We supply field gear to wardens and birdwatchers, who often have one hand free and work from first light until dusk.
We need a hand-held monocular telescope with variable power, for our own works to build.

1. Power adjustable from 8 to 16, each end within 10%, over the whole range without shifting the grip.
2. Field of view at least 4 degrees at the lowest power and 3 degrees at the highest.
3. For dusk, the beam leaving the eyepiece at the lowest power must be at least 5.5 mm across.
4. Focus from infinity down to 3.5 m, worked by the hand that holds it. If it is turned, two turns at most.
5. Eyesight correction of at least 2.5 dioptres either way, and an eye rest that can be set over at least 5 mm, for users with and without spectacles.
6. IP67, with no fogging inside.
7. No longer than 220 mm when packed, and no heavier than 550 g without caps.
8. Users force controls against their ends. Focus must stand 0.8 N·m, zoom 3 N·m, and any other turned setting 2 N·m.
9. It must fit a standard tripod screw, 1/4-20 UNC to ISO 1222, tightened by hand to 1 N·m.
10. It must stay on the hand when the fingers open, suit different hands, and hold a 50 N tug.
11. 20,000 a year.

We are instrument makers who mould and turn our own parts. We can't grind or coat glass, so optics come in finished. Assembly is by hand at benches.

The designer's answer:

**Getting the light through a straight barrel**

Dusk use sets the front lens. At power 8, a 5.5 mm beam needs 44 mm of objective. I take 56 mm, because 56 / 8 = 7 mm is about as wide as a dark-adapted eye opens. The objective system has a focal length of 208 mm, so the eyepiece must run from 26 to 13 mm.

The image has to be turned upright. A Porro pair is simple glass, but each prism shifts the beam by at least its own 24 mm aperture, and the two shifts at right angles add up to 34 mm. A 48 mm eyepiece would then reach 58 mm from the objective's axis, where the barrel is only 33.5 mm in radius. A half-penta prism and a roof prism keep everything on one axis in 27.6 mm of length. I keep them small: the window in front of them is 22.6 mm high where the beam is about 25.3 mm, so it passes 56 × 22.6 / 25.3 = 50 mm of the objective in that direction.

**Focusing without pumping air**

Moving the objective would take about 208² / (3500 − 208) = 13 mm of travel at 3.5 m. A 59.5 mm lens would displace some 36 cm³ on each stroke and draw damp air past its seal. Instead, a weak negative lens moves inside a closed body. I estimate 6.3 mm of travel for 3 m.

A focus ring round the barrel would need a large seal and lie under the holding hand. A 24.4 mm knob on top falls to a fingertip and needs one small O-ring. It turns an aluminium nut on a brass spindle with a two-start thread of 4 mm lead: 6.3 / 4 = 1.6 turns. A single start of the same pitch would need 3.2. A steel arm, screwed through the spindle, reaches down through a slot in the housing into the lens cell. The slot keeps the spindle from turning.

The arm pushes the cell 23.9 mm off its axis, so the cell needs length. With 32 mm of sliding face it locks only at a friction of 32 / (2 × 23.9) = 0.67. The cell is moulded polycarbonate. Mould draft would narrow that face by 0.67 mm, so it is turned afterwards, to 0.2 mm of play. A coil spring round the light path (0.38 N/mm, compressed 13 to 25 mm) presses cell, arm, spindle and nut forward with 5 to 9.5 N and takes up the play.

**Two lenses on two different paths**

Zooming moves two lens groups. The rear one travels 16 mm evenly. The front one must follow a curve over 9.2 mm to hold the image in focus. On a plain screw thread it would be 0.6 mm out in mid-range. So a cam sleeve with shaped slots turns on a fixed guide sleeve with straight ones, and two opposite pins drive each carrier, so that it isn't cocked. The range takes 80 degrees.

The zoom ring has no hole through it. Two dogs inside it turn the cam, and greased O-rings seal it on both sides of the slots. I squeeze these by only 13%, so that the ring turns lightly.

Behind it, a ring with a six-start thread slides the keyed eye lens 3.8 mm each way. With a 35 mm lens that is 1000 × 3.8 / 35² = 3.1 dioptres. The eyecup rides on helical slots over 6 mm, braked by felt.

**Materials and making**

The housing is PBT with 30% glass. Aluminium of the same walls would weigh about 1.8 times as much, and nylon takes up water, which would move the lens seats. It is moulded with 0.6 degrees of draft. Its seats and retainer thread are then turned, and the three focus bearings drilled in line. The strap lugs are moulded on.

Sleeves, carriers and rings are turned from 6061 aluminium, with slots and dogs milled, and anodised. The guide sleeve, cam sleeve, eye-lens barrel and drive nut are hard-anodised. Pegs and the focus arm are headed stainless steel with rolled threads. The prism clamp, gap mask and field stop are stamped from thin steel. The top cover, knob core and cup sleeve are ABS. The armour and grips are moulded nitrile rubber, glued on. Lenses, prisms, O-rings, screws, clip, felt and edge binding are bought.

**Putting it together by hand**

The housing is moulded round the brass tripod insert. The prisms are bonded in their cage and screwed to the bulkhead. The eyepiece is built as a unit, slipped in from behind and held by three screws, which the armour then covers. Spring and focus cell go in from the front, nut and spindle from the rear. The arm is screwed in from above in plain sight, while a finger holds the cell. Then come the objective lenses and their retainer. Image, focus and zoom are tried before the top cover is bedded in silicone and the knob fitted. Last, the air is replaced by dry nitrogen through a port under the body, and the strap is threaded.

**Check against the brief**

1. Power: met, 8.0 to 15.9, in 80 degrees.
2. Field: met by calculation. The 19.2 mm field stop gives 4.5 degrees at low power and 3.3 at high. The stop rides on the rear carrier and is 4 mm off the image at both ends of the zoom, so the edge of the field looks soft there. The eyepiece is worked out near the axis only, so sharpness across the field is to be tested.
3. Beam: met, 7 mm one way and 50 / 8 = 6.2 mm the other.
4. Focus: met by calculation, 3 m in 1.6 turns, with about 2 mm of travel in reserve for lens scatter. The image softens somewhat at the near end.
5. Eyesight and eye rest: met, 3.1 dioptres each way and 6 mm.
6. IP67 and fogging: to be tested. O-rings are squeezed 13 to 23% as drawn.
7. Length: met, 193.5 mm with the eyecup in, and 197.3 mm with the dioptre setting fully back. Mass: **missed**. I estimate about 620 g, to be weighed. The objective glass is some 120 g of it. A 50 mm objective would save about 35 g of that, and 50 / 8 = 6.2 mm is still beam enough. Before release it must be fitted, and at least the other 35 g of the 620 − 550 = 70 g must come out of the armour, the housing and the aluminium sleeves, more if the scales show over 620 g. The front of the housing, the armour, the top cover and the strap's front lug have to be worked out anew, 6 mm narrower: filling in round the smaller glass would put back some 20 cm³ of plastic, about 30 g. The model doesn't have these changes yet: it still has the 56 mm objective and the armour, housing and sleeves at their full mass.
8. Forced controls: zoom, dioptre and eyecup met by calculation, to be confirmed by test; focus not shown yet. The pegs' 304 steel yields in shear at about 120 MPa.
   - Zoom: 3 N·m puts 170 N on a stop peg if one takes it all, and 50 N on each of the three eyepiece screws: 50 and 28 MPa in their thread cores.
   - Dioptre: 2 N·m, with friction of 0.1, presses about 350 N on the key pegs. That is 104 MPa in one thread core if a single peg carries it.
   - Eyecup: 2 N·m puts about 50 N on each of its pegs, and 50 / (4 × 0.9) = 14 MPa on the ABS sleeve, which yields at about 40.
   - Focus: 0.8 N·m thrusts about 400 N on the front bearing wall, some 45 MPa where the side walls stop bracing it. The circlip passes the same thrust to the rear wall, whose 15 mm bore leaves less plastic: I estimate 95 MPa beside the bore, so that wall is to be tested first. PBT-GF30 breaks at about 130 MPa, but sooner at a notch or when forced often: both must be worked out before release, and the 4 mm wall made thicker if they call for it. The torque also puts 60 N on the arm, about 90 MPa in bending.
9. Tripod: the thread is met, 7 mm deep. The insert is round with one groove, so only the plastic's shrinkage stops it turning. It needs a knurl or flats, which the model doesn't have yet. Holding at 1 N·m is to be tested.
10. Strap: its loop over the back of the hand keeps it on when the fingers open. It adjusts by a sliding buckle, but the range of hands is still to be worked out. With 50 N in each strand the lug bars see about 35 MPa, of the plastic's 130. Slip in the buckle and the strength of its middle bar are to be tested, once the webbing's load on that 3.2 mm bar has been calculated.
11. Volume: moulding, turning and stamping all suit 20,000 a year.

design.py (build123d, millimetres) builds the pieces and their assembly, and ends with product, the parts list, where each made piece names the folder of its shop programs. Its other words: bodies: what moves as one, the first standing still; joins: how the copies of a body hold; joints: a tree, each at 0 in the pose drawn; holds_by: the pair that keeps a setting, or hand, or load; stops: copies that meet at the end of a range; couples: gears, screws, belts and cables; followers: pushed along until they touch; springs: their two ends; order: each copy with the way it comes from, and how far; show: about six seconds of the product at work; stands: false if it is held, hung or bolted down; pushed: stays until it is moved on; in_place: wound, tied or threaded where it sits; yearly: how many are made in a year; spec: the ratings, loads, sizes and flows of such a product; lead: screwed in along its way. Part 1 of 2:

FILE: design.py
"""Zoom monocular, 8-16 x 56, with roof prisms, inner focusing and a hand strap.

Pieces are drawn with z along the optical axis toward the eye, y up and x toward the strap.
A name that ends in _AT is a distance from the front lip. Outlines are (diameter, z) points;
turned steps are (diameter, z where the step ends); grooves are (root diameter, z, width).
"""
from functools import cache
from math import asin, atan2, cos, degrees, dist, pi, radians, sin, sqrt, tan

from build123d import *


AXIS_HEIGHT = 38.5
DRAFT = 0.6
TAPER = 2 * tan(radians(DRAFT))  # on the diameter, for each mm of depth
EDGE = 0.3
FLANK, BACKLASH, CREST_PLAY = 15, 0.12, 0.3  # trapezoidal threads, given as (diameter, pitch, starts, working depth)
BASE = (Align.CENTER, Align.CENTER, Align.MIN)
SPANNER = (2, 0.7)  # notches in each threaded ring
SEALS = {"Objective": (57, 1.5), "Eye lens": (25, 1), "Plug": (5, 1), "Nut": (12, 1.5), "Eyepiece": (36, 1.5), "Eye cell": (26, 1.5)}  # bore, cord
# Slides, cams, lead screws and O-rings run in a damping grease that doesn't fog glass.

# Optics. The doublet's cemented face cancels the spherical aberration of all three lenses: f 208, for an eyepiece of f 26 to f 13
APERTURE, OBJECTIVE_D, OBJECTIVE_STEP = 56, 59.5, (57.3, 2.1)  # the seal lies on a step ground round the glass
DOUBLET_AT, SPACER_AT, SINGLET_AT, SHOULDER_AT = 12, 19, 23.3, 25
DOUBLET_R, CEMENT_R, SINGLET_R, FOCUS_LENS_R = 112, 165, 122, (186, 164)
FOCUS_LENS_D, FOCUS_LENS_AT, FOCUS_LENS_EDGE = 34, 70.5, 3.5
IMAGE_AT, FRONT_F, REAR_F, EYE_F = 145.6, -40, 30, 35
FRONT_GAP, REAR_GAP, EYE_AT = 1, 2.1, 184  # between the principal planes of each zoom lens; the eye lens's first one
FRONT_LENS_D, REAR_LENS_D, EYE_LENS_RIM = 20, 26, [(26.9, 3.3), (25.4, 4.8)]
REAR_LENS_AT, REAR_TRAVEL, ZOOM_TURN = 160.6, 16, 80  # drawn in the middle of the zoom
LENS_PLAY, BOND_PLAY, VENT = 0.1, 0.25, 2.4  # in a turned seat, and in a moulded one; vents let the gas past whatever slides

# Schmidt-Pechan prisms in their cage, behind a clamp that is also their entrance stop
PRISM_AT, PRISM_LENGTH, PRISM_WIDTH, PRISM_ROUND, PRISM_APERTURE = 90, 27.6, 26, 40.6, 24
SLANT_Y, MIRROR_Y, ROOF_Y = 11.5, 11.3, 10.95  # where the air gap, the silvered face and the roof edge start from the axis
SHIM = 0.3
MASK, MASK_CORNER, MASK_WINDOW, MASK_AT = (25, 35), 3, (22, 31), 14.6
CAGE_D, CAGE_WALL, CAGE_RIB, CAGE_RIB_Y = 43.8, 1.5, 1.2, 6
CAGE_LENGTH = PRISM_LENGTH + CAGE_WALL
CAGE_SCREW_X, CAGE_BOSS, CAGE_PILOT, CAGE_CLEAR = 16, 4.8, (1.85, 10), 2.5  # the clearance lets the prisms be centred
CAGE_VENT_Y = 17
CAGE_HOLES = [(-CAGE_SCREW_X, 0, CAGE_CLEAR), (CAGE_SCREW_X, 0, CAGE_CLEAR), (0, CAGE_VENT_Y, VENT)]
CLAMP_D, CLAMP, CLAMP_WINDOW = 43.5, 0.5, (25.4, 22.6, 9)

# Armour
LENGTH, FRONT_D, REAR_D, KNEE_AT, KNEE_R = 130.5, 67, 48.6, 37.5, 300
LIP, LIP_D, LIP_R, ARMOUR_SHORT = 3.2, 60, 1.5, 0.2  # it ends clear of the turning trim ring
STUD_AT, STUD_PITCH, STUD_COLUMNS, STUD_LENGTH, STUD_HEIGHT = 5, 6, 10, 4.2, 0.6
STUD_ROWS, STUD_STEP, STUD_ARC = 18, 10, 7
BORDER = [(-4, 3.5), (2, 24), (2, 65)]  # (y, z) of the rib above the studs
ANCHOR, ANCHOR_AT, ANCHOR_SLOT, ANCHOR_SLOT_Y = (14, 4), 9, (8, 1.6), 36  # for a lens cap's tether

BULKHEAD_AT, BULKHEAD, HEAD_POCKET, GUIDE_AT = PRISM_AT + CAGE_LENGTH, 2.5, (4.8, 1.2), 122.3
HOUSING_OUT = [(64, LIP), (64, 32), (57.2, 52), (54.6, 85), (48, 119), (45.5, 122), (45.2, LENGTH)]
RETAINER_THREAD, RETAINER_NOSE, OBJECTIVE_SEAT = (61, 0.5), 1.2, OBJECTIVE_D + LENS_PLAY
RETAINER_RELIEF = (RETAINER_THREAD[0] + 0.1, 9, 2)
RETAINER_OUT = [(RETAINER_THREAD[0], DOUBLET_AT - LIP - RETAINER_NOSE), (OBJECTIVE_SEAT - 0.2, DOUBLET_AT - LIP)]
OBJECTIVE_BORE = [(RETAINER_THREAD[0] - RETAINER_THREAD[1], sum(RETAINER_RELIEF[1:])), (OBJECTIVE_SEAT, DOUBLET_AT), (OBJECTIVE_SEAT, SHOULDER_AT)]
FOCUS_BORE, FOCUS_BORE_AT, FOCUS_BORE_END = 50, 48.5, 90.8
BAFFLES = [(56.4, SHOULDER_AT), (56.2, 33), (54.4, 33), (54.2, 43), (52.4, 43), (52.2, FOCUS_BORE_AT)]
PRISM_ROOM = [(48.8, FOCUS_BORE_END), (CAGE_D + 0.7, 108), (CAGE_D + 0.4, BULKHEAD_AT)]
# The eyepiece slips in, its seal clear of the screw holes, and three countersunk screws under the armour hold it
SEAL_BORE, MOUNT_BORE, MOUNT_RECESS = 39, 39.8, 37
EYEPIECE_BORE = [(SEAL_BORE, GUIDE_AT), (SEAL_BORE, 125.1), (MOUNT_BORE, 125.8), (MOUNT_BORE, LENGTH - EDGE), (MOUNT_BORE + 2 * EDGE, LENGTH)]
MOUNT_AT, MOUNT_ANGLES, MOUNT_THREAD, MOUNT_TAP_DEPTH, MOUNT_CLEAR, MOUNT_HEAD = 127.8, (30, 150, 270), (2, 0.4), 3, 2.2, 4.5
LUGS = [(33.6, 27), (25.2, 125)]  # (x of the slot's floor, z)
LUG_LENGTH, LUG_HEIGHT, LUG_SLOT, LUG_BAR = 6, 15.6, (2.6, 12.6), 2.2
# Tripod socket, 1/4-20 UNC to ISO 1222
TRIPOD_AT, TRIPOD_FACE, TRIPOD_BOSS, TRIPOD_THREAD = 98, 33, 15, (6.35, 1.27)
INSERT_OUT, INSERT_GROOVE = [(9.5, 7)], (8.3, 2.75, 1.5)
# Nitrogen port, which opens beside the prism cage. The plug's flange seats on the boss, so the gland alone sets the squeeze
PORT_AT, PORT_FACE, PORT_BOSS, PORT_THREAD, PORT_INSERT, PORT_GLAND = 112.5, 27.6, 10, 4, (5, 5), (7.4, 0.8)
PORT_INSERT_SUNK, PLUG_LENGTH, PLUG_FLANGE = 0.3, 5, (9.4, 0.8)  # ISO 7380-2

# Top cover and focus knob. The cover bears no load, and lies in a bed of silicone that gives as it warms
KNOB_Y, TOWER_R, TOWER_LEAN, TOWER_SLOPE, TOWER_WALL, BED = 40, 12.5, 4, 15, 2, 0.3
TOWER_AT, TOWER_END, TOWER_EDGE, TOWER_BLEND = 46.5, 103.5, 2, 2.5
FLANGE_WIDTH, FLANGE_AT, FLANGE_WIDEST_AT, FLANGE_END, FLANGE_CORNER, FLANGE_RIM = 38.3, 24, 66, 108, 3, 1
KNOB_AT, KNOB_D, KNOB_LENGTH, KNOB_CORE_D, KNOB_WALL = 104.3, 24.4, 26.5, 21.6, 1.5
KNOB_RIBS = (56, 10, 0.4, 1)  # count, rows, depth, bevel
KNOB_HUB, KNOB_WEB, KNOB_HOLE = 11, 2, 3.4

# Focus drive. Infinity to 3 m takes 6.3 mm, or 1.6 turns; the lenses' scatter takes up to 2 mm each way
FOCUS_THREAD, FOCUS_RANGE = (12, 2, 2, 1), (-3.5, 8.5)  # Tr 12 x 4 P2
FOCUS_LEAD = FOCUS_THREAD[1] * FOCUS_THREAD[2]
# Three walls of the housing, as (bore, from, to): the first guides and stops the spindle, the others carry the nut
BEARINGS, BEARING_LEAD_IN, WALL_FOOT = [(9, 70.5, 74.5), (15, 78.5, 81.5), (15, 99.5, TOWER_END)], 0.4, 20
CHEEK_X, CHEEK_Y, CHEEK_AT = 8.6, 33.5, 52  # low side walls brace them
NUT_AT, NUT_END, NUT_COLLAR, TAIL_D, FLATS_AT, FLATS = BEARINGS[1][1], 118, (17.5, 1.5), 8, 110.5, 6
NUT_OUT = [(BEARINGS[2][0] - 0.1, TOWER_END - NUT_AT), (NUT_COLLAR[0], TOWER_END + NUT_COLLAR[1] - NUT_AT), (TAIL_D - 0.05, NUT_END - NUT_AT)]
NUT_SEAL, CLIP_GROOVE = (12.4, 21.9, 2), (10, 19.6, 1.25)  # for a DIN 6799 clip of size 10
KNOB_THREAD, KNOB_TAP_DEPTH = (3, 0.5), 7
SPINDLE_AT, SPINDLE_LENGTH = 54, 34.2
SPINDLE_OUT = [(BEARINGS[0][0] - 0.06, BEARINGS[0][2] - FOCUS_RANGE[0] - SPINDLE_AT), (FOCUS_THREAD[0], SPINDLE_LENGTH)]
NUT_THREAD_LENGTH, NUT_DEPTH, NUT_RELIEF_D = 14, SPINDLE_AT + SPINDLE_LENGTH + FOCUS_RANGE[1] - NUT_AT, 12.6  # the floor is the near stop
ARM_AT, ARM_THREAD, ARM_HEAD, ARM_SLOT, ARM_HOLE, ARM_LENGTH = 58, (5, 0.8), (7, 2), (1, 1), 4, 22.7
ARM_D = ARM_HOLE - 0.1
CELL_AT, CELL_D, CELL_LENGTH, CELL_WALL, CELL_NOSE, CELL_COLLAR = 46.5, FOCUS_BORE - 0.2, 35.5, 2, (49.3, 3.5), 4.5
# The spring presses cell, arm, spindle and nut forward with 5 to 10 N, so that no play shows at the knob
SPRING_AT, SPRING_D, SPRING_WIRE, SPRING_COILS, SPRING_FREE = 67.5, 42.5, 1.6, 2.5, 38.5
SPRING_LENGTH = PRISM_AT - CLAMP - SPRING_AT

# Guide sleeve and cam sleeve
COLLAR_D, CAM_BORE, CAM_D, GUIDE_BORE, LOCK_THREAD = SEAL_BORE - 0.1, 34, 38.7, 29, (33, 0.5)
CAM_AT, CAM_LENGTH, LOCK_AT, LOCK_LENGTH, LOCK_THREAD_END, GUIDE_END, GUIDE_NECK = 134.35, 26.5, 160.9, 3.8, 168.3, 184, 32.25
GUIDE_OUT = [(d, at - GUIDE_AT) for d, at in [
    (COLLAR_D, EYEPIECE_BORE[2][1] + 0.1), (MOUNT_BORE - 0.08, LENGTH), (COLLAR_D, CAM_AT - 0.05), (CAM_BORE - 0.1, LOCK_AT),
    (LOCK_THREAD[0], LOCK_THREAD_END), (GUIDE_NECK, GUIDE_END)]]
STILL_ROOT, TURNING_ROOT = 36.6, 36.4  # the two rings that the zoom turns on are squeezed by 13% only
GUIDE_SEALS, LOCK_SEAL = [(STILL_ROOT, 0.8, 2), (TURNING_ROOT, 9.4, 2)], (TURNING_ROOT, 0.6, 2)
LOCK_RELIEF = (GUIDE_NECK, LOCK_AT - GUIDE_AT, 1.2)
ZOOM_STOP_ANGLES, NOTCH_DEPTH, OVERRUN = (37, 217), 4.4, 1  # the cams run on a degree past the stops

# Carriers, each driven by two opposite pins, so that it can't cock; z is counted from the lens's middle
CARRIER_D, SEAT_EDGE, PIN_ANGLES, FRONT_PIN, REAR_PIN = GUIDE_BORE - 0.06, 0.15, ((90, 270), (0, 180)), 5.8, -10.5
FRONT_START, FRONT_SEAT, FRONT_WEB, FRONT_COLLAR_D, FRONT_VENT = -8, 2, -1, 22.6, (12.15, 1.5)
FRONT_BORE = [(26, -FRONT_SEAT), (FRONT_LENS_D + LENS_PLAY, FRONT_SEAT), (FRONT_LENS_D - 1.6, 2.5), (23.4, FRONT_PIN + 2)]
FINGER_WIDTH, FINGER_ROOT, FINGER_ROOM = 6, 1.6, (9, 8.8)  # at low power its fingers reach into the rear carrier
STOP_Z, STOP_OUT, STOP_D = -9.2, 23.1, 19.2  # the field stop keeps within 4 mm of the image: 4.5 to 3.3 degrees
REAR_START, REAR_SEAT, REAR_VENT = -12.6, -0.8, (12.6, 2)
REAR_BORE = [(STOP_OUT + 0.1, STOP_Z + SHIM), (22, -7.4), (REAR_LENS_D - 1.6, REAR_SEAT), (REAR_LENS_D + LENS_PLAY, 1.2)]
PIN_D, PIN_THREAD, PIN_STEM, PIN_COLLAR, PIN_NECK, PIN_LENGTH, PIN_SLOT = 3, (2, 0.4), 2.5, 2.2, 1.7, 4.8, (0.5, 0.6)
BALL_R, PIN_TRACK = (CAM_BORE + CAM_D) / 4, PIN_D + 0.06

# Screwed pegs, in pairs: 1 and 2 stop the zoom, 3 and 4 key and stop the cup barrel, 5 and 6 guide the eyecup
PEG_D, PEG_HEAD, PEG_THREAD, PEG_STEM, PEG_SLOT = 4, 1.2, (2.5, 0.35), 1.5, (0.6, 0.5)

# Zoom ring, grip and trim
RING_AT, RING_D, RING_END, TRIM_D, TRIM_LENGTH, GRIP_D, GRIP_END, GRIP_RIBS = LENGTH + 0.5, 41, 164.2, 48, 5, 46, 159.4, (48, 5, 0.6, 0.5)
# The ring has no hole: two dogs inside it turn the cam, and are caught between cam and lock ring
DOG_ANGLE, DOG_WIDTH, DOG_LENGTH, DOG_ROOT, DOG_PLAY = 105, 5, 3, 1.1, 0.06
RING_BORE = [(d, at - RING_AT) for d, at in [
    (SEAL_BORE, CAM_AT + CAM_LENGTH - DOG_LENGTH), (CAM_BORE + 0.2, CAM_AT + CAM_LENGTH), (SEAL_BORE, RING_END)]]

# The dioptre ring turns on the lock thread, and its helicoid slides the keyed cup barrel; 3.8 mm is 3.1 dioptres
HELICOID, DIOPTRE_TRAVEL, KEY_AT, KEY_ANGLES, KEY_SLOT = (36, 2, 6, 0.45), 3.8, 181.7, (0, 180), PEG_D + 0.06
HELICOID_LEAD = HELICOID[1] * HELICOID[2]
DIOPTRE_AT, BAND_D, BAND_END, DIOPTRE_END, DIOPTRE_RIBS = GRIP_END + 0.8, 43.2, 167.8, 179.3, (48, 2, 0.6, 0.5)
DIOPTRE_OUT = [(BAND_D, BAND_END - DIOPTRE_AT), (38.6, DIOPTRE_END - DIOPTRE_AT)]
DIOPTRE_BORE = [(d, at - DIOPTRE_AT) for d, at in [
    (RING_D + 0.4, LOCK_AT + LOCK_LENGTH + 0.5), (LOCK_THREAD[0], 168), (HELICOID[0] - 2 * HELICOID[3], DIOPTRE_END)]]
HELICOID_RELIEF = (HELICOID[0] + 0.5, DIOPTRE_BORE[1][1], 2.7)
BARREL_AT, BARREL_D, BARREL_HEAD_AT, HEAD_AT, BARREL_END, CELL_THREAD = 172.3, 38.8, 183.6, 188.1, 191.5, (34, 0.5)
BARREL_OUT = [(HELICOID[0], BARREL_HEAD_AT - BARREL_AT), (BARREL_D, BARREL_END - BARREL_AT)]
BARREL_BORE = [(GUIDE_NECK + 0.1, HEAD_AT - BARREL_AT), (CELL_THREAD[0], BARREL_END - BARREL_AT)]
RUN_OUT, CELL_RELIEF = (34.7, BARREL_OUT[0][1] - 2.6, 2.6), (CELL_THREAD[0] + 0.1, BARREL_BORE[0][1], 1)
FELT_GROOVE, FELT, CUP_PEGS_AT, CUP_PEG_ANGLES = (36.6, 16, 2.5), 1.5, 185.8, (90, 270)  # felt brakes the eyecup

# Eye cell, screwed into the cup barrel
EYE_CELL_AT, EYE_END, EYE_LENS_AT, EYE_CLEAR, EYE_THREAD, EYE_THREAD_AT = 174.1, 192.2, 183, 24.6, (28, 0.5), 188.6
EYE_RETAINER_AT, EYE_SEAT = EYE_LENS_AT + EYE_LENS_RIM[1][1], EYE_LENS_RIM[0][0] + LENS_PLAY
EYE_CELL_OUT = [(GUIDE_BORE - 0.1, HEAD_AT - EYE_CELL_AT), (CELL_THREAD[0], EYE_END - EYE_CELL_AT)]
EYE_CELL_BORE = [(d, at - EYE_CELL_AT) for d, at in [(24, EYE_LENS_AT), (EYE_SEAT, EYE_THREAD_AT), (EYE_THREAD[0], EYE_END)]]
EYE_RELIEF, EYE_SEAL = (EYE_THREAD[0] + 0.1, EYE_CELL_BORE[1][1], 1), (26.5, 0.6, 1.9)  # the seal stays ahead of the keys
EYE_RETAINER_OUT = [(EYE_SEAT - 0.2, EYE_THREAD_AT + 0.2 - EYE_RETAINER_AT), (EYE_THREAD[0], EYE_END - EYE_RETAINER_AT)]

# Eyecup, twisted out
CUP_AT, CUP_D, CUP_LENGTH, CUP_LIP, CUP_STROKE, CUP_TURN = 178.5, 45, 21, 1.5, 6, 90
SLEEVE_D, SLEEVE_BORE, CUP_SLOT, CUP_OPENING = 42.4, 39.4, PEG_D + 0.4, 34.5  # the eye cell comes out through the opening

# Hand strap
WEB_WIDTH, WEB = 12, 1
PAD_PLACE, PAD_YAW, PAD_LEAN, PAD_PIVOT = (41.3, 0, 76.5), 7, 6, 33
PAD_HALF, BINDING_R, LEATHER, FOAM = (40.5, 29), 3.5, 1, 4
DOME_DEPTH, FLAP_DOME, PAD_DOME = 73, (86.5, 54), (82.8, 57)  # half axes of the domes, along and across
FLAP_LENGTH, HEM, WELT_R, WELT_HEIGHT, PATCH, PATCH_Y, PATCH_BAND = 58, 2.5, 2.5, 0.5, (21, 34), -20, 5.5
ADJUSTER_PLACE, ADJUSTER_YAW, BAR_D, BAR_ROUND, BAR_PITCH, RAIL = (45.6, 0, 126.5), -58, 3.2, 1.2, 6.2, 2


def turned(outline, mode=Mode.ADD):
    """Revolves an outline about z."""
    return revolve(Face(Wire.make_polygon([(d / 2, 0, z) for d, z in outline])), Axis.Z, mode=mode)


def filled(outline):
    """The outline closed along the axis."""
    return [(0, outline[0][1]), *outline, (0, outline[-1][1])]


def stepped(steps, start=0, way=-1, edge=EDGE):
    """The outline of turned steps, outside (way -1) or inside (way 1), with the edges of its higher steps broken."""
    points = []
    for k, (d, end) in enumerate(steps):
        rises = [way * (steps[n][0] - d) if 0 <= n < len(steps) else 9 for n in (k - 1, k + 1)]
        first, last = (min(edge, rise / 4) if rise > 0.3 else 0 for rise in rises)
        points += [(d + 2 * way * first, start), (d, start + first), (d, end - last), (d + 2 * way * last, end)]
        start = end
    return list(dict.fromkeys(points))


def sleeve(outside, bore, start=0, bore_edge=EDGE):
    turned(stepped(outside, start) + stepped(bore, start, 1, bore_edge)[::-1])


def drafted(d, start, end):
    """A cylinder of diameter d at start that narrows toward end, as a mould leaves it."""
    return filled([(d, start), (d - TAPER * abs(end - start), end)])


def groove(root, z, width, mouth=FRONT_D):
    """A groove from the outside, or with a mouth of 0 from the inside."""
    turned([(root, z), (mouth, z), (mouth, z + width), (root, z + width)], Mode.SUBTRACT)


def cross_slot(size, z):
    """A slot (width, depth) along x, across the end face at z."""
    with Locations((0, 0, z)):
        Box(FRONT_D, size[0], 2 * size[1], mode=Mode.SUBTRACT)


def thread_groove(size, inside):
    """Root diameter and root width of a trapezoidal thread's groove."""
    d, pitch, starts, depth = size
    root = d + CREST_PLAY if inside else d - 2 * depth - CREST_PLAY
    return root, (pitch + BACKLASH) / 2 - (depth + CREST_PLAY) * tan(radians(FLANK))


def cut_thread(size, inside, piece_at, start, end):
    """Cuts a right-hand trapezoidal thread between two z of a piece, in step with its mate."""
    d, pitch, starts, depth = size
    (root, tip), lead = thread_groove(size, inside), pitch * starts
    rise = depth + CREST_PLAY / 2 + 0.4
    mouth, wide = root / 2 + (-rise if inside else rise), tip / 2 + rise * tan(radians(FLANK))
    section = Face(Wire.make_polygon([(root / 2, 0, -tip / 2), (root / 2, 0, tip / 2), (mouth, 0, wide), (mouth, 0, -wide)]))
    turn = Solid.sweep(section, Wire([Edge.make_helix(lead, lead, root / 2)]), is_frenet=True)
    zone = Solid.make_cylinder(d, end - start, Plane.XY.offset(start))
    first = start - lead - (piece_at + start - inside * pitch / 2) % pitch
    for k in range(int((end - first) / pitch) + 2):
        if chip := Pos(0, 0, first + k * pitch) * turn & zone:
            add(chip, mode=Mode.SUBTRACT, clean=False)


def radial(angle, radius, z):
    """A place on a cylinder, its z axis pointing outward."""
    return Rot(Z=angle) * Pos(radius, 0, z) * Rot(Y=90)


def bore_at(place, d, depth):
    with Locations(place):
        Cylinder(d / 2, 2 * depth, mode=Mode.SUBTRACT)


def tap_blind(place, size, depth):
    """A blind thread (diameter, pitch), drilled two pitches deeper."""
    (d, pitch), core = size, size[0] - size[1]
    floor = -depth - 2 * pitch
    add(place * turned([(0, floor - 0.3 * core), (core, floor), (core, -depth), (d, -depth), (d, 0), (0, 0)], Mode.PRIVATE), mode=Mode.SUBTRACT)


def thread_mouth(size):
    """Diameter and depth of the counterbore that takes a rolled screw's run-out."""
    return size[0] + 0.1, size[1]


def tap_through(places, size, depth):
    for place in places:
        bore_at(place, size[0], depth)
        bore_at(place, *thread_mouth(size))


def facing(angle):
    """A plane through the axis, its y along z, that is extruded outward at the angle."""
    return Plane(origin=(0, 0, 0), x_dir=Vector(0, 1).rotate(Axis.Z, angle), z_dir=Vector(1, 0).rotate(Axis.Z, angle))


def straight_slot(angle, middle, run, width):
    with BuildSketch(facing(angle)) as slot:
        with Locations((0, middle)):
            SlotCenterToCenter(run, width, rotation=90)
    extrude(slot.sketch, amount=SEAL_BORE, mode=Mode.SUBTRACT)

def ribbed(d, length, ribs, rows, depth, bevel):
    """A grip: evenly spaced flat-topped ribs, nicked into rows, with a bevel at the rear."""
    corners = [(0, 0), (0.5, 0), (0.68, depth), (0.82, depth)]
    with BuildPart() as grip:
        with BuildSketch():
            Polygon(*[Vector(d / 2 - low, 0).rotate(Axis.Z, (k + part) * 360 / ribs) for k in range(ribs) for part, low in corners], align=None)
        extrude(amount=length)
        nicks = [(across, length * k / rows + z) for k in range(1, rows) for across, z in [(d + depth, -0.6), (d - depth, 0), (d + depth, 0.6)]]
        turned(filled([(d + depth, 0), *nicks, (d + depth, length - 1.2 * bevel), (d - 2 * bevel, length)]), Mode.INTERSECT)
    return grip.part

def zoom_lenses(turn):
    """Where the two zoom lenses stand: the rear one moves evenly, the front one keeps the image in focus."""
    rear = REAR_LENS_AT + REAR_TRAVEL * turn / ZOOM_TURN
    image = rear - REAR_GAP / 2 + 1 / (1 / (EYE_AT - EYE_F - rear - REAR_GAP / 2) - 1 / REAR_F)
    shift = image - IMAGE_AT - FRONT_GAP
    return IMAGE_AT + FRONT_GAP / 2 - (sqrt(shift**2 - 4 * FRONT_F * shift) - shift) / 2, rear


def pin_track(group):
    """(across, z) of a follower's ball on the cam sleeve, seen from outside; group 0 is the front one."""
    turns = [(ZOOM_TURN + 2 * OVERRUN) * k / 8 for k in range(-4, 5)]
    return [(-BALL_R * sin(radians(t)), zoom_lenses(t)[group] + (FRONT_PIN, REAR_PIN)[group] - CAM_AT) for t in turns]


def guide_slot(group):
    """Middle and length between centres of a straight slot in the guide sleeve."""
    first, *_, last = (z + CAM_AT - GUIDE_AT for x, z in pin_track(group))
    return (first + last) / 2, abs(last - first)


def armour_r(z):
    return FRONT_D / 2 - max(z - KNEE_AT, 0) * (FRONT_D - REAR_D) / 2 / (LENGTH - KNEE_AT)


@cache
def barrel(proud=0):
    """The solid inside the armour's skin."""
    with BuildPart() as body:
        with BuildSketch(Plane.XZ) as half:
            Polygon((0, 0), *[(armour_r(z) + proud, z) for z in (0, KNEE_AT, LENGTH)], (0, LENGTH), align=None)
            fillet(half.vertices().sort_by_distance((FRONT_D / 2, KNEE_AT))[0], KNEE_R + proud)
        revolve(axis=Axis.Z)
    return body.part


@cache
def hull(proud=0):
    """The solid inside the housing's skin."""
    with BuildPart() as body:
        turned(filled([(d + 2 * proud, z) for d, z in HOUSING_OUT]))
    return body.part


@cache
def flange_plan(inset=0):
    with BuildPart() as prism:
        for y, grow in (0, TAPER * KNOB_Y / 2 - inset), (2 * KNOB_Y, -TAPER * KNOB_Y / 2 - inset):
            with BuildSketch(Plane.XZ.offset(-y)) as plan:
                with Locations((0, FLANGE_WIDEST_AT)):
                    Ellipse(FLANGE_WIDTH / 2 + grow, FLANGE_WIDEST_AT - FLANGE_AT + grow)
                    Rectangle(FLANGE_WIDTH + 2 * grow, FLANGE_END - FLANGE_WIDEST_AT + grow, align=(Align.CENTER, Align.MIN))
                fillet(plan.vertices().group_by(Axis.Y)[-1], FLANGE_CORNER)
        loft(ruled=True)
    return prism.part


@cache
def tower(inset, end):
    """The tower, or with an inset the room in it: an arch with a sloping front, reaching down into the barrel."""
    r, lean, foot = TOWER_R - inset, radians(TOWER_LEAN), 15
    shoulder = (r * cos(lean), KNOB_Y + r * sin(lean))
    heel = (shoulder[0] + (shoulder[1] - foot) * tan(lean), foot)
    front = Plane((0, KNOB_Y, TOWER_AT + inset), z_dir=Vector(0, 0, 1).rotate(Axis.X, TOWER_SLOPE))
    with BuildPart() as arch:
        with BuildSketch(Plane.XY.offset(end)):
            with BuildLine():
                Polyline(shoulder, heel, (-heel[0], foot), (-shoulder[0], shoulder[1]))
                ThreePointArc((-shoulder[0], shoulder[1]), (0, KNOB_Y + r), shoulder)
            make_face()
        extrude(amount=end, dir=(0, 0, -1))
        split(bisect_by=front)
        fillet(arch.faces().sort_by(Axis.Z)[0].edges().sort_by(Axis.Y)[1:], max(TOWER_EDGE - inset, 0.5))
    return arch.part


@cache
def lug(floor, z):
    """A strap lug before its slot is cored."""
    with BuildPart() as block:
        with BuildSketch(Plane.XZ):
            with Locations((floor + LUG_SLOT[0] + LUG_BAR, z)):
                RectangleRounded(10, LUG_LENGTH, LUG_BAR / 2, align=(Align.MAX, Align.CENTER))
        extrude(amount=LUG_HEIGHT / 2, both=True, taper=1)
    return block.part


@cache
def lug_core(floor, z):
    """What forms a lug's slot; it draws toward the nearer end of the housing."""
    way = 1 if z < LENGTH / 2 else -1
    with BuildPart() as blade:
        with BuildSketch(Plane.XY.offset(z - way * LUG_LENGTH / 2)):
            with Locations((floor + LUG_SLOT[0] / 2, 0)):
                RectangleRounded(*LUG_SLOT, 0.5)
        extrude(amount=way * LUG_LENGTH, taper=DRAFT)
    return blade.part


@cache
def underside_bosses():
    with BuildPart() as bosses:
        for at, face, d in (TRIPOD_AT, TRIPOD_FACE, TRIPOD_BOSS), (PORT_AT, PORT_FACE, PORT_BOSS):
            with BuildSketch(Plane(radial(-90, face, at))):
                Circle(d / 2)
            extrude(amount=-12, taper=-1)
    return bosses.part


def housing_bore():
    back = BULKHEAD_AT + BULKHEAD
    thread = [(RETAINER_THREAD[0] + 2 * EDGE, LIP), (RETAINER_THREAD[0], LIP + EDGE), (RETAINER_THREAD[0], OBJECTIVE_BORE[0][1])]
    bulkhead = [(PRISM_APERTURE, BULKHEAD_AT), (PRISM_APERTURE, back), (MOUNT_RECESS, back), (MOUNT_RECESS, GUIDE_AT)]
    return [*thread, *OBJECTIVE_BORE, *BAFFLES, (FOCUS_BORE, FOCUS_BORE_AT), (FOCUS_BORE, FOCUS_BORE_END), *PRISM_ROOM, *bulkhead, *EYEPIECE_BORE]


def bearing_walls():
    """The walls that carry the focus drive, and a pad that closes the cover's flange behind them."""
    room = tower(TOWER_WALL + BED, FLANGE_END)
    with BuildPart() as walls:
        with BuildSketch(Plane.XZ.offset(-WALL_FOOT)):
            for bore, start, end in BEARINGS:
                with Locations((0, start - 0.1)):
                    Rectangle(3 * TOWER_R, end - start + 0.2 + (end == TOWER_END), align=(Align.CENTER, Align.MIN))
        extrude(amount=WALL_FOOT - KNOB_Y - TOWER_R, taper=DRAFT)
        with BuildSketch(Plane.XZ.offset(-WALL_FOOT)):
            with Locations((0, CHEEK_AT)), GridLocations(2 * CHEEK_X + TOWER_R, 0, 2, 1):
                Rectangle(TOWER_R, TOWER_END - CHEEK_AT, align=(Align.CENTER, Align.MIN))
        extrude(amount=WALL_FOOT - CHEEK_Y, taper=DRAFT)
        split(bisect_by=Plane.XY.offset(TOWER_END), keep=Keep.BOTTOM)
        add(barrel().split(Plane.XY.offset(TOWER_END)))
        add(room, mode=Mode.INTERSECT)
    return walls.part


def bulkhead_holes():
    with BuildPart() as holes:
        for x, y, d in CAGE_HOLES:
            with Locations((x, y, BULKHEAD_AT)):
                Cylinder(d / 2, BULKHEAD, align=BASE)
        with Locations((0, 0, HEAD_SEAT)), GridLocations(2 * CAGE_SCREW_X, 0, 2, 1):
            Cylinder(HEAD_POCKET[0] / 2, HEAD_POCKET[1], align=BASE)
    return holes.part


def housing_blank():
    """The housing before it is hollowed."""
    with BuildPart() as housing:
        add([hull(), bearing_walls(), underside_bosses(), *(lug(*place) for place in LUGS)])
        add([lug_core(*place) for place in LUGS], mode=Mode.SUBTRACT)
        with BuildSketch(Plane.XZ.offset(1 - FOCUS_BORE / 2)):  # the arm's slot keeps the spindle from turning
            with Locations((0, ARM_AT + sum(FOCUS_RANGE) / 2)):
                SlotCenterToCenter(FOCUS_RANGE[1] - FOCUS_RANGE[0] + 0.8, ARM_D + 0.2, rotation=90)
        extrude(amount=-6, taper=-DRAFT, mode=Mode.SUBTRACT)
        bore_at(PORT_PLACE, *PORT_GLAND)
        bore_at(PORT_PLACE, PORT_INSERT[0], 8)
    return housing.part


def make_housing():
    with BuildPart() as housing:
        add(housing_blank())
        turned(filled(housing_bore()), Mode.SUBTRACT)
        groove(*RETAINER_RELIEF, mouth=0)
        add(bulkhead_holes(), mode=Mode.SUBTRACT)
        for bore, start, end in BEARINGS:
            bore_at(Pos(0, KNOB_Y, end), bore, end - start + 0.5)
        with Locations((0, KNOB_Y, TOWER_END)):
            CounterSinkHole(BEARINGS[2][0] / 2, BEARINGS[2][0] / 2 + BEARING_LEAD_IN, 1, 90)
        with Locations(*MOUNT_PLACES):
            CounterSinkHole(MOUNT_CLEAR / 2, MOUNT_HEAD / 2, 4, 90)
        bore_at(radial(-90, TRIPOD_FACE, TRIPOD_AT), TRIPOD_THREAD[0], INSERT_OUT[0][1])
        add(INSERT_PLACE * make_tripod_insert(), mode=Mode.SUBTRACT)
    return housing.part


def make_armour():
    with BuildPart() as border:
        with BuildSketch(Plane.YZ):
            Polygon(*BORDER, *[(y + 1, z) for y, z in BORDER[::-1]], align=None)
        extrude(amount=FRONT_D, both=True)
        add(barrel(STUD_HEIGHT), mode=Mode.INTERSECT)
    studs = []
    for column in range(STUD_COLUMNS):
        z = STUD_AT + column * STUD_PITCH
        corners = [(z, -1), (z + 0.3, STUD_HEIGHT), (z + STUD_LENGTH - 0.3, STUD_HEIGHT), (z + STUD_LENGTH, -1)]
        stud = Solid.revolve(Face(Wire.make_polygon([(0, -armour_r(at) - high, at) for at, high in corners])), STUD_ARC, Axis.Z)
        for row in range(STUD_ROWS):
            angle = (row - (STUD_ROWS - 1) / 2) * STUD_STEP
            beside_anchor = abs(angle) < 20 and column < 2
            beside_lug = abs(angle) > 80 and z < 30 or angle > 70 and abs(z + STUD_LENGTH / 2 - LUGS[0][1]) < 5
            if not beside_anchor and not beside_lug:
                studs.append(Rot(Z=angle - STUD_ARC / 2) * stud)
    with BuildPart() as armour:
        add(barrel())
        turned(filled([(LIP_D, 0), (LIP_D, LIP)]), Mode.SUBTRACT)
        fillet(armour.edges().group_by(Axis.Z)[0], LIP_R)
        with BuildSketch(Plane.XY.offset(ANCHOR_AT)):
            with Locations((0, -AXIS_HEIGHT)):
                RectangleRounded(ANCHOR[0], 9, 1.5, align=(Align.CENTER, Align.MIN))
            with Locations((0, -ANCHOR_SLOT_Y)):
                SlotOverall(*ANCHOR_SLOT, mode=Mode.SUBTRACT)
        extrude(amount=ANCHOR[1])
        add(border.part)
        split(bisect_by=Plane.XY.offset(LENGTH - ARMOUR_SHORT), keep=Keep.BOTTOM)
        for window in hull(), flange_plan(), underside_bosses(), *(lug(*place) for place in LUGS):
            add(window, mode=Mode.SUBTRACT)
        add(studs, clean=False)
    return armour.part


def under_cover():
    """What the cover leaves free: the housing, the silicone bed inside the flange's rim, and the room in the tower."""
    return hull() + (hull(BED) & flange_plan(FLANGE_RIM)) + tower(TOWER_WALL, LENGTH)


def make_top_cover():
    with BuildPart() as behind:
        with Locations((0, 0, TOWER_END)):
            Box(FRONT_D, 4 * KNOB_Y, LENGTH, align=BASE)
        add(barrel(), mode=Mode.SUBTRACT)
    with BuildPart() as cover:
        add(barrel())
        add(tower(0, LENGTH))
        on_skin = lambda edge: all(abs(dist((p.X, p.Y), (0, 0)) - armour_r(p.Z)) < 0.5 for p in edge.positions([0, 0.5, 1]))
        fillet([e for e in cover.edges(Select.NEW) if on_skin(e) and e.center().Z < LENGTH - 1], TOWER_BLEND)
        add(behind.part, mode=Mode.SUBTRACT)
        add(flange_plan(), mode=Mode.INTERSECT)
        add(under_cover(), mode=Mode.SUBTRACT)
    return cover.part


def make_tripod_insert():
    with BuildPart() as insert:
        turned(filled(stepped(INSERT_OUT)))
        Hole(TRIPOD_THREAD[0] / 2)
        groove(*INSERT_GROOVE)
    return insert.part


def retainer_bore():
    length = DOUBLET_AT - LIP
    return [(LIP_D - 0.4, 0), (57.8, 1.8), (57.8, length - 2.2), (APERTURE + 0.3, length - 1.2), (APERTURE + 0.3, length)]


def make_objective_retainer():
    with BuildPart() as retainer:
        turned(stepped(RETAINER_OUT, edge=0.2) + retainer_bore()[::-1])
        cross_slot(SPANNER, 0)
    return retainer.part


def make_spacer():
    with BuildPart() as spacer:
        sleeve([(OBJECTIVE_D, SINGLET_AT - SPACER_AT)], [(APERTURE, SINGLET_AT - SPACER_AT)])
    return spacer.part


def focus_cell_moulding():
    web, seat, inner = SPRING_AT - CELL_AT, FOCUS_LENS_AT - CELL_AT, CELL_D - 2 * CELL_WALL
    collar = FOCUS_LENS_D + BOND_PLAY + TAPER * CELL_COLLAR
    with BuildPart() as cell:
        turned(filled([(CELL_D, CELL_NOSE[1]), (CELL_D, CELL_LENGTH - EDGE), (CELL_D - 2 * EDGE, CELL_LENGTH)]))
        turned(filled([(CELL_NOSE[0] - 0.15, 0), CELL_NOSE]))
        baffles = [(0.6, 0), (0.4, 4), (0.1, 4), (-0.1, 8), (-0.4, 8), (-0.9, web - CELL_WALL)]
        turned(filled([(inner + more, z) for more, z in baffles]), Mode.SUBTRACT)
        turned(drafted(inner, CELL_LENGTH, web), Mode.SUBTRACT)
        turned(drafted(collar + 2 * CELL_WALL, web, seat + CELL_COLLAR))
        turned(drafted(collar, seat + CELL_COLLAR, seat), Mode.SUBTRACT)
        turned(filled([(FOCUS_LENS_D + 1, web - CELL_WALL), (FOCUS_LENS_D - 2, seat)]), Mode.SUBTRACT)
        for way in 1, -1:
            bore_at(Pos(way * (collar + 2 * CELL_WALL + inner - 0.9) / 4, 0, web), VENT, CELL_WALL)
    return cell.part


def make_focus_cell():
    with BuildPart() as cell:
        add(focus_cell_moulding())
        bore_at(CELL_HOLE_PLACE, ARM_HOLE, 4)
    return cell.part


def make_focus_spring():
    with BuildPart() as spring:
        Cylinder(SPRING_D / 2, SPRING_LENGTH, align=BASE)
        Hole(SPRING_D / 2 - SPRING_WIRE)
    return spring.part


def arm_outline(shank):
    """A slotted screw with a long dog point; its head stands on z = 0."""
    end = -SPINDLE_OUT[0][0]
    return filled([(ARM_D - 2 * EDGE, -ARM_LENGTH), (ARM_D, EDGE - ARM_LENGTH), (ARM_D, end - 0.5), (shank, end), (shank, 0), (ARM_HEAD[0], 0), ARM_HEAD])


def make_drive_arm():
    with BuildPart() as arm:
        turned(arm_outline(ARM_THREAD[0]))
        cross_slot(ARM_SLOT, ARM_HEAD[1])
    return arm.part


def make_spindle():
    with BuildPart() as spindle:
        turned(filled(stepped(SPINDLE_OUT)))
        cut_thread(FOCUS_THREAD, False, SPINDLE_AT, SPINDLE_OUT[0][1] - 1, SPINDLE_LENGTH + 1)
        tap_through([ARM_PLACE], ARM_THREAD, FOCUS_THREAD[0])
    return spindle.part


def nut_bore():
    minor = FOCUS_THREAD[0] - 2 * FOCUS_THREAD[3]
    return [(minor + 2 * EDGE, 0), (minor, EDGE), (minor, NUT_DEPTH)]


def make_drive_nut():
    length = NUT_END - NUT_AT
    with BuildPart() as nut:
        turned(filled(stepped(NUT_OUT)))
        turned(filled(nut_bore()), Mode.SUBTRACT)
        groove(NUT_RELIEF_D, NUT_THREAD_LENGTH, NUT_DEPTH - NUT_THREAD_LENGTH, mouth=0)
        cut_thread(FOCUS_THREAD, True, NUT_AT, -1, NUT_THREAD_LENGTH + 1)
        groove(*NUT_SEAL)
        groove(*CLIP_GROOVE)
        with Locations((0, 0, FLATS_AT - NUT_AT)), GridLocations(FLATS + 2, 0, 2, 1):
            Box(2, TAIL_D, length, align=BASE, mode=Mode.SUBTRACT)
        tap_blind(Pos(0, 0, length), KNOB_THREAD, KNOB_TAP_DEPTH)
    return nut.part


def make_knob_core():
    length, web, hub = KNOB_LENGTH - KNOB_WALL, NUT_END - KNOB_AT, FLATS_AT + 0.3 - KNOB_AT
    with BuildPart() as core:
        turned(drafted(KNOB_CORE_D, 0, length))
        turned(drafted(KNOB_CORE_D - 2 * KNOB_WALL, 0, web), Mode.SUBTRACT)
        turned(drafted(KNOB_CORE_D - 2 * KNOB_WALL - TAPER * length, length, web + KNOB_WEB), Mode.SUBTRACT)
        turned(drafted(KNOB_HUB, web, hub))
        with BuildSketch(Plane.XY.offset(web)):
            Circle((TAIL_D + 0.1) / 2)
            Rectangle(FLATS + 0.15, 2 * TAIL_D, mode=Mode.INTERSECT)
        extrude(amount=hub - web, taper=-DRAFT, mode=Mode.SUBTRACT)
        bore_at(Pos(0, 0, web), KNOB_HOLE, KNOB_WEB)
    return core.part


def make_knob_grip():
    with BuildPart() as grip:
        add(ribbed(KNOB_D, KNOB_LENGTH, *KNOB_RIBS))
        turned(drafted(KNOB_CORE_D, 0, KNOB_LENGTH - KNOB_WALL), Mode.SUBTRACT)
    return grip.part


def cage_pilots(z, way):
    return [Pos(x, 0) * turned(drafted(CAGE_PILOT[0], z, z + way * CAGE_PILOT[1]), Mode.PRIVATE) for x in (-CAGE_SCREW_X, CAGE_SCREW_X)]


def make_prism_cage():
    mouth = CAGE_D + TAPER * CAGE_LENGTH
    with BuildPart() as cage:
        turned(drafted(mouth, 0, CAGE_LENGTH))
        turned(drafted(mouth - 2 * CAGE_WALL, 0, PRISM_LENGTH), Mode.SUBTRACT)
        inner, outer = PRISM_WIDTH / 2 + 0.08, CAGE_D / 2 - CAGE_WALL
        with BuildSketch(Plane.XY.offset(PRISM_LENGTH)):  # ribs that the prisms are bonded to
            with GridLocations(inner + outer, 2 * CAGE_RIB_Y, 2, 2):
                Rectangle(outer - inner, CAGE_RIB + 0.4)
        extrude(amount=4 - PRISM_LENGTH, taper=DRAFT)
        with BuildSketch(Plane.XY.offset(PRISM_LENGTH)):
            with GridLocations(2 * CAGE_SCREW_X, 0, 2, 1):
                Circle(CAGE_BOSS / 2)
        extrude(amount=-PRISM_LENGTH, taper=DRAFT)
        add(cage_pilots(0, 1) + cage_pilots(CAGE_LENGTH, -1), mode=Mode.SUBTRACT)
        bore_at(Pos(0, 0, CAGE_LENGTH), PRISM_APERTURE - 2, CAGE_WALL)
        bore_at(Pos(0, CAGE_VENT_Y, CAGE_LENGTH), VENT, CAGE_WALL)
    return cage.part

def make_prism_clamp():
    with BuildPart() as clamp:
        with BuildSketch():
            Circle(CLAMP_D / 2)
            RectangleRounded(*CLAMP_WINDOW, mode=Mode.SUBTRACT)
        extrude(amount=CLAMP)
        for x, y, d in CAGE_HOLES:
            bore_at(Pos(x, y), d, CLAMP)
    return clamp.part


def make_gap_mask():
    with BuildPart() as mask:
        with BuildSketch():
            RectangleRounded(*MASK, MASK_CORNER)
            SlotOverall(MASK_WINDOW[1], MASK_WINDOW[0], rotation=90, mode=Mode.SUBTRACT)
        extrude(amount=SHIM)
    return mask.part

def make_field_stop():
    with BuildPart() as stop:
        Cylinder(STOP_OUT / 2, SHIM, align=BASE)
        Hole(STOP_D / 2)
    return stop.part


def make_guide_sleeve():
    with BuildPart() as guide:
        sleeve(GUIDE_OUT, [(GUIDE_BORE, GUIDE_END - GUIDE_AT)])
        for each in *GUIDE_SEALS, LOCK_RELIEF:
            groove(*each)
        for group, angles in enumerate(PIN_ANGLES):
            for angle in angles:
                straight_slot(angle, *guide_slot(group), PIN_TRACK)
        tap_through(GUIDE_PEG_PLACES, PEG_THREAD, 4)
        for place in GUIDE_SCREW_PLACES:
            tap_blind(place, MOUNT_THREAD, MOUNT_TAP_DEPTH)
    return guide.part


def stop_wedge(turn, middle):
    """A wedge, open toward the angle middle, whose sides meet a peg's head squarely at the ends of a turn."""
    apex = Vector(-PEG_D / 2 / sin(radians(turn / 2)), 0).rotate(Axis.Z, middle)
    return [apex, *(apex + Vector(CAM_D, 0).rotate(Axis.Z, middle + way * turn / 2) for way in (-1, 1))]


def dog_notch(angle):
    """Corners of a notch in the cam sleeve, flared to clear the dog's roots."""
    half, knee = (DOG_WIDTH + DOG_PLAY) / 2, COLLAR_D / 2 - DOG_ROOT - 0.3
    flank = [(knee - 5, half), (knee, half), (knee + 4, half + 4)]
    return [Vector(x, y).rotate(Axis.Z, angle) for x, y in [(x, -y) for x, y in flank] + flank[::-1]]


def make_cam_sleeve():
    with BuildPart() as cam:
        sleeve([(CAM_D, CAM_LENGTH)], [(CAM_BORE, CAM_LENGTH)])
        for group, angles in enumerate(PIN_ANGLES):  # flanks parallel to the cutter, for ball-headed pins
            for angle in angles:
                with BuildSketch(facing(angle)):
                    with BuildLine() as track:
                        Spline(*pin_track(group))
                    SlotArc(track.wire(), PIN_TRACK)
                extrude(amount=CAM_D, mode=Mode.SUBTRACT)
        for corners, depth in ([(stop_wedge(ZOOM_TURN, angle), NOTCH_DEPTH) for angle in ZOOM_STOP_ANGLES]
                               + [(dog_notch(DOG_ANGLE + half), DOG_LENGTH) for half in (0, 180)]):
            with BuildSketch(Plane.XY.offset(CAM_LENGTH)):
                Polygon(*corners, align=None)
            extrude(amount=-depth, mode=Mode.SUBTRACT)
    return cam.part


def make_front_carrier():
    end = FRONT_BORE[-1][1]
    with BuildPart() as carrier:
        sleeve([(CARRIER_D, end)], FRONT_BORE, FRONT_START, SEAT_EDGE)
        with BuildSketch(Plane.XY.offset(FRONT_WEB)) as room:  # what is milled away beside the fingers
            Circle(CARRIER_D)
            Circle(FRONT_COLLAR_D / 2, mode=Mode.SUBTRACT)
            Rectangle(FINGER_WIDTH, 3 * CARRIER_D, mode=Mode.SUBTRACT)
            fillet(room.vertices().sort_by_distance((0, 0))[:4], FINGER_ROOT)
        extrude(amount=end - FRONT_WEB, mode=Mode.SUBTRACT)
        for way in 1, -1:
            bore_at(Pos(way * FRONT_VENT[0], 0, FRONT_WEB), FRONT_VENT[1], FRONT_SEAT)
        tap_through(PIN_PLACES[0], PIN_THREAD, 4)
    return carrier.part


def make_rear_carrier():
    end = REAR_BORE[-1][1]
    with BuildPart() as carrier:
        sleeve([(CARRIER_D, end)], REAR_BORE, REAR_START, SEAT_EDGE)
        with Locations((0, 0, REAR_START)):
            Box(FINGER_ROOM[0], CARRIER_D, FINGER_ROOM[1], align=BASE, mode=Mode.SUBTRACT)
        for way in 1, -1:
            bore_at(Pos(0, way * REAR_VENT[0], end), REAR_VENT[1], end - REAR_START)
        tap_through(PIN_PLACES[1], PIN_THREAD, 4)
    return carrier.part


def pin_head():
    """The follower's neck and ball as (radius, z): the neck's two ends, where the ball begins, its equator and its top."""
    r, centre = PIN_D / 2, BALL_R - CARRIER_D / 2
    root = r / sqrt(2)
    return [(PIN_NECK / 2, PIN_COLLAR), (PIN_NECK / 2, centre - 2 * root + PIN_NECK / 2), (root, centre - root), (r, centre),
            (sqrt(r**2 - (PIN_LENGTH - centre) ** 2), PIN_LENGTH)]


def make_follower_pin():
    head, stem = pin_head(), PIN_THREAD[0] / 2
    with BuildPart() as pin:
        with BuildSketch(Plane.XZ):
            with BuildLine():
                Polyline(head[-1], (0, PIN_LENGTH), (0, -PIN_STEM), (stem, -PIN_STEM), (stem, 0), (PIN_D / 2, 0), (PIN_D / 2, PIN_COLLAR), *head[:3])
                ThreePointArc(*head[2:])
            make_face()
        revolve(axis=Axis.Z)
        cross_slot(PIN_SLOT, PIN_LENGTH)
    return pin.part


def peg_outline(shank):
    return filled([(shank, -PEG_STEM), (shank, 0), (PEG_D, 0), (PEG_D, PEG_HEAD)])


def make_peg():
    with BuildPart() as peg:
        turned(peg_outline(PEG_THREAD[0]))
        cross_slot(PEG_SLOT, PEG_HEAD)
    return peg.part


def make_zoom_ring():
    with BuildPart() as ring:
        sleeve([(RING_D, RING_END - RING_AT)], RING_BORE)
        with BuildSketch(Plane.XY.offset(RING_BORE[0][1])) as room:  # what is milled away between the dogs
            Circle(COLLAR_D / 2)
            Rectangle(RING_D, DOG_WIDTH, mode=Mode.SUBTRACT)
            fillet(room.vertices(), DOG_ROOT)
        extrude(amount=DOG_LENGTH, mode=Mode.SUBTRACT)
    return ring.part


def make_zoom_grip():
    with BuildPart() as grip:
        add(ribbed(GRIP_D, GRIP_END - RING_AT - TRIM_LENGTH, *GRIP_RIBS))
        Hole(RING_D / 2)
    return grip.part


def make_trim_ring():
    with BuildPart() as trim:
        sleeve([(TRIM_D, TRIM_LENGTH)], [(RING_D + 0.05, TRIM_LENGTH)])
    return trim.part


def lock_outlines():
    return stepped([(COLLAR_D, LOCK_LENGTH)], edge=0.15), stepped([(LOCK_THREAD[0], LOCK_LENGTH)], way=1, edge=0.05)


def make_lock_ring():
    outside, inside = lock_outlines()
    with BuildPart() as lock:
        turned(outside + inside[::-1])
        groove(*LOCK_SEAL)
        cross_slot(SPANNER, LOCK_LENGTH)
    return lock.part


def make_dioptre_ring():
    with BuildPart() as ring:
        sleeve(DIOPTRE_OUT, DIOPTRE_BORE)
        groove(*HELICOID_RELIEF, mouth=0)
        cut_thread(HELICOID, True, DIOPTRE_AT, sum(HELICOID_RELIEF[1:]) - 1, DIOPTRE_END - DIOPTRE_AT + 1)
    return ring.part


def make_dioptre_grip():
    with BuildPart() as grip:
        add(ribbed(GRIP_D, BAND_END - DIOPTRE_AT, *DIOPTRE_RIBS))
        Hole(BAND_D / 2)
    return grip.part


def make_cup_barrel():
    with BuildPart() as cup_barrel:
        sleeve(BARREL_OUT, BARREL_BORE)
        groove(*RUN_OUT)
        groove(*FELT_GROOVE)
        groove(*CELL_RELIEF, mouth=0)
        cut_thread(HELICOID, False, BARREL_AT, -1, RUN_OUT[1] + 1)
        for angle in KEY_ANGLES:
            straight_slot(angle, KEY_AT - BARREL_AT, 2 * DIOPTRE_TRAVEL, KEY_SLOT)
        tap_through(CUP_PEG_PLACES, PEG_THREAD, 4)
    return cup_barrel.part


def make_eye_cell():
    with BuildPart() as cell:
        sleeve(EYE_CELL_OUT, EYE_CELL_BORE)
        groove(*EYE_SEAL)
        groove(*EYE_RELIEF, mouth=0)
        cross_slot(SPANNER, EYE_END - EYE_CELL_AT)
    return cell.part


def eye_retainer_outlines():
    return stepped(EYE_RETAINER_OUT, edge=0.2), [(EYE_CLEAR, 0), (EYE_CLEAR, EYE_RETAINER_OUT[1][1] - EDGE), (EYE_CLEAR + 2 * EDGE, EYE_RETAINER_OUT[1][1])]


def make_eye_retainer():
    outside, inside = eye_retainer_outlines()
    with BuildPart() as retainer:
        turned(outside + inside[::-1])
        cross_slot(SPANNER, EYE_END - EYE_RETAINER_AT)
    return retainer.part


def cup_bore():
    """The cup sleeve's bore, with a lead-in for the felt."""
    length = CUP_LENGTH - CUP_LIP
    return filled([(SLEEVE_BORE + 0.8, 0), (SLEEVE_BORE, 1), (SLEEVE_BORE - TAPER * (length - 1), length)])


def make_cup_sleeve():
    length, r, middle = CUP_LENGTH - CUP_LIP, (SLEEVE_D + SLEEVE_BORE) / 4, CUP_PEGS_AT - CUP_AT + CUP_STROKE / 2
    with BuildPart() as cup:
        Cylinder(SLEEVE_D / 2, length, align=BASE)
        turned(cup_bore(), Mode.SUBTRACT)
        for way in 1, -1:
            with BuildPart(mode=Mode.SUBTRACT):
                with BuildSketch(Plane.XZ):
                    with BuildLine() as track:
                        for half in 0.5, -0.5:
                            end = (-way * r * sin(radians(half * CUP_TURN)), middle + half * CUP_STROKE)
                            TangentArc((0, middle), end, tangent=(-way * r * radians(half * CUP_TURN), half * CUP_STROKE))
                    SlotArc(track.wire(), CUP_SLOT)
                extrude(amount=-way * SLEEVE_D)
                with BuildSketch():
                    Polygon(*stop_wedge(CUP_TURN, way * 90), align=None)
                extrude(amount=length, mode=Mode.INTERSECT)
    return cup.part


def make_eyecup():
    with BuildPart() as cup:
        Cylinder(CUP_D / 2, CUP_LENGTH, align=BASE)
        fillet(cup.edges().group_by(Axis.Z)[-1], CUP_LIP)
        fillet(cup.edges().group_by(Axis.Z)[0], 0.5)
        Cylinder(SLEEVE_D / 2, CUP_LENGTH - CUP_LIP, align=BASE, mode=Mode.SUBTRACT)
        Hole(CUP_OPENING / 2)
        fillet(cup.edges().group_by(Axis.Z)[-1].sort_by(SortBy.LENGTH)[0], 0.8)
    return cup.part


@cache
def dome(half_axes, proud):
    """An ellipsoid whose cap stands above the plane of the pad's rim."""
    with BuildPart() as body:
        with BuildSketch(Plane.XY.offset(-DOME_DEPTH)):
            Ellipse(half_axes[0] + proud, half_axes[1] + proud)
            split(bisect_by=Plane.YZ)
        revolve(axis=Axis((0, 0, -DOME_DEPTH), (0, 1, 0)))
    return body.part


def flap_seams():
    """Middle lines of the welts: the two edges of the patch, and a hem at each end."""
    a, b = (half + WELT_HEIGHT - WELT_R for half in FLAP_DOME)
    plans = [[((PATCH[0] - k) * cos(radians(t)), PATCH_Y + (PATCH[1] - k) * sin(radians(t))) for t in range(-22, 203, 16)] for k in (0, PATCH_BAND)]
    plans += [[(way * (FLAP_LENGTH / 2 - HEM), y) for y in range(-28, 29, 7)] for way in (-1, 1)]
    return [Edge.make_spline([(x, y, sqrt(a**2 * (1 - (y / b) ** 2) - x**2) - DOME_DEPTH) for x, y in plan]) for plan in plans]


@cache
def flap_form(inset):
    """The flap's outer face, or with an inset its inner one. Its hems and patch are embossed, not sewn on"""
    with BuildPart() as form:
        for seam in flap_seams():
            with BuildSketch(Plane(seam @ 0, z_dir=seam % 0)):
                Circle(WELT_R - inset)
            sweep(path=seam)
        add(dome(FLAP_DOME, -inset))
    return form.part


@cache
def make_flap():
    with BuildPart() as flap:
        Box(FLAP_LENGTH, 4 * PAD_HALF[1], PAD_HALF[1], align=BASE)
        add(flap_form(0), mode=Mode.INTERSECT)
        add(flap_form(LEATHER), mode=Mode.SUBTRACT)
    return flap.part


@cache
def make_pad_cover():
    with BuildPart() as cover:
        add(dome(PAD_DOME, 0))
        split(bisect_by=Plane.XY)
        add(dome(PAD_DOME, -LEATHER), mode=Mode.SUBTRACT)
    return cover.part


@cache
def make_cushion():
    with BuildPart() as cushion:
        with BuildSketch():
            Ellipse(PAD_HALF[0] - 2, PAD_HALF[1] - 2.5)
        extrude(amount=PAD_HALF[1], both=True)
        add(dome(PAD_DOME, -LEATHER), mode=Mode.INTERSECT)
        add(dome(PAD_DOME, -LEATHER - FOAM), mode=Mode.SUBTRACT)
    return cushion.part


def make_binding():
    """Piped edge binding, folded round the edges of cushion, cover and flap."""
    with BuildPart() as binding:
        with BuildLine() as rim:
            EllipticalCenterArc((0, 0), *PAD_HALF, arc_size=180)
        with BuildSketch(Plane.XZ):
            with Locations((PAD_HALF[0], -0.5)):
                Circle(BINDING_R)
        sweep(path=rim.wire(), is_frenet=True)
        mirror(about=Plane.XZ)
        for layer in make_cushion(), make_pad_cover(), make_flap():
            add(layer, mode=Mode.SUBTRACT)
    return binding.part
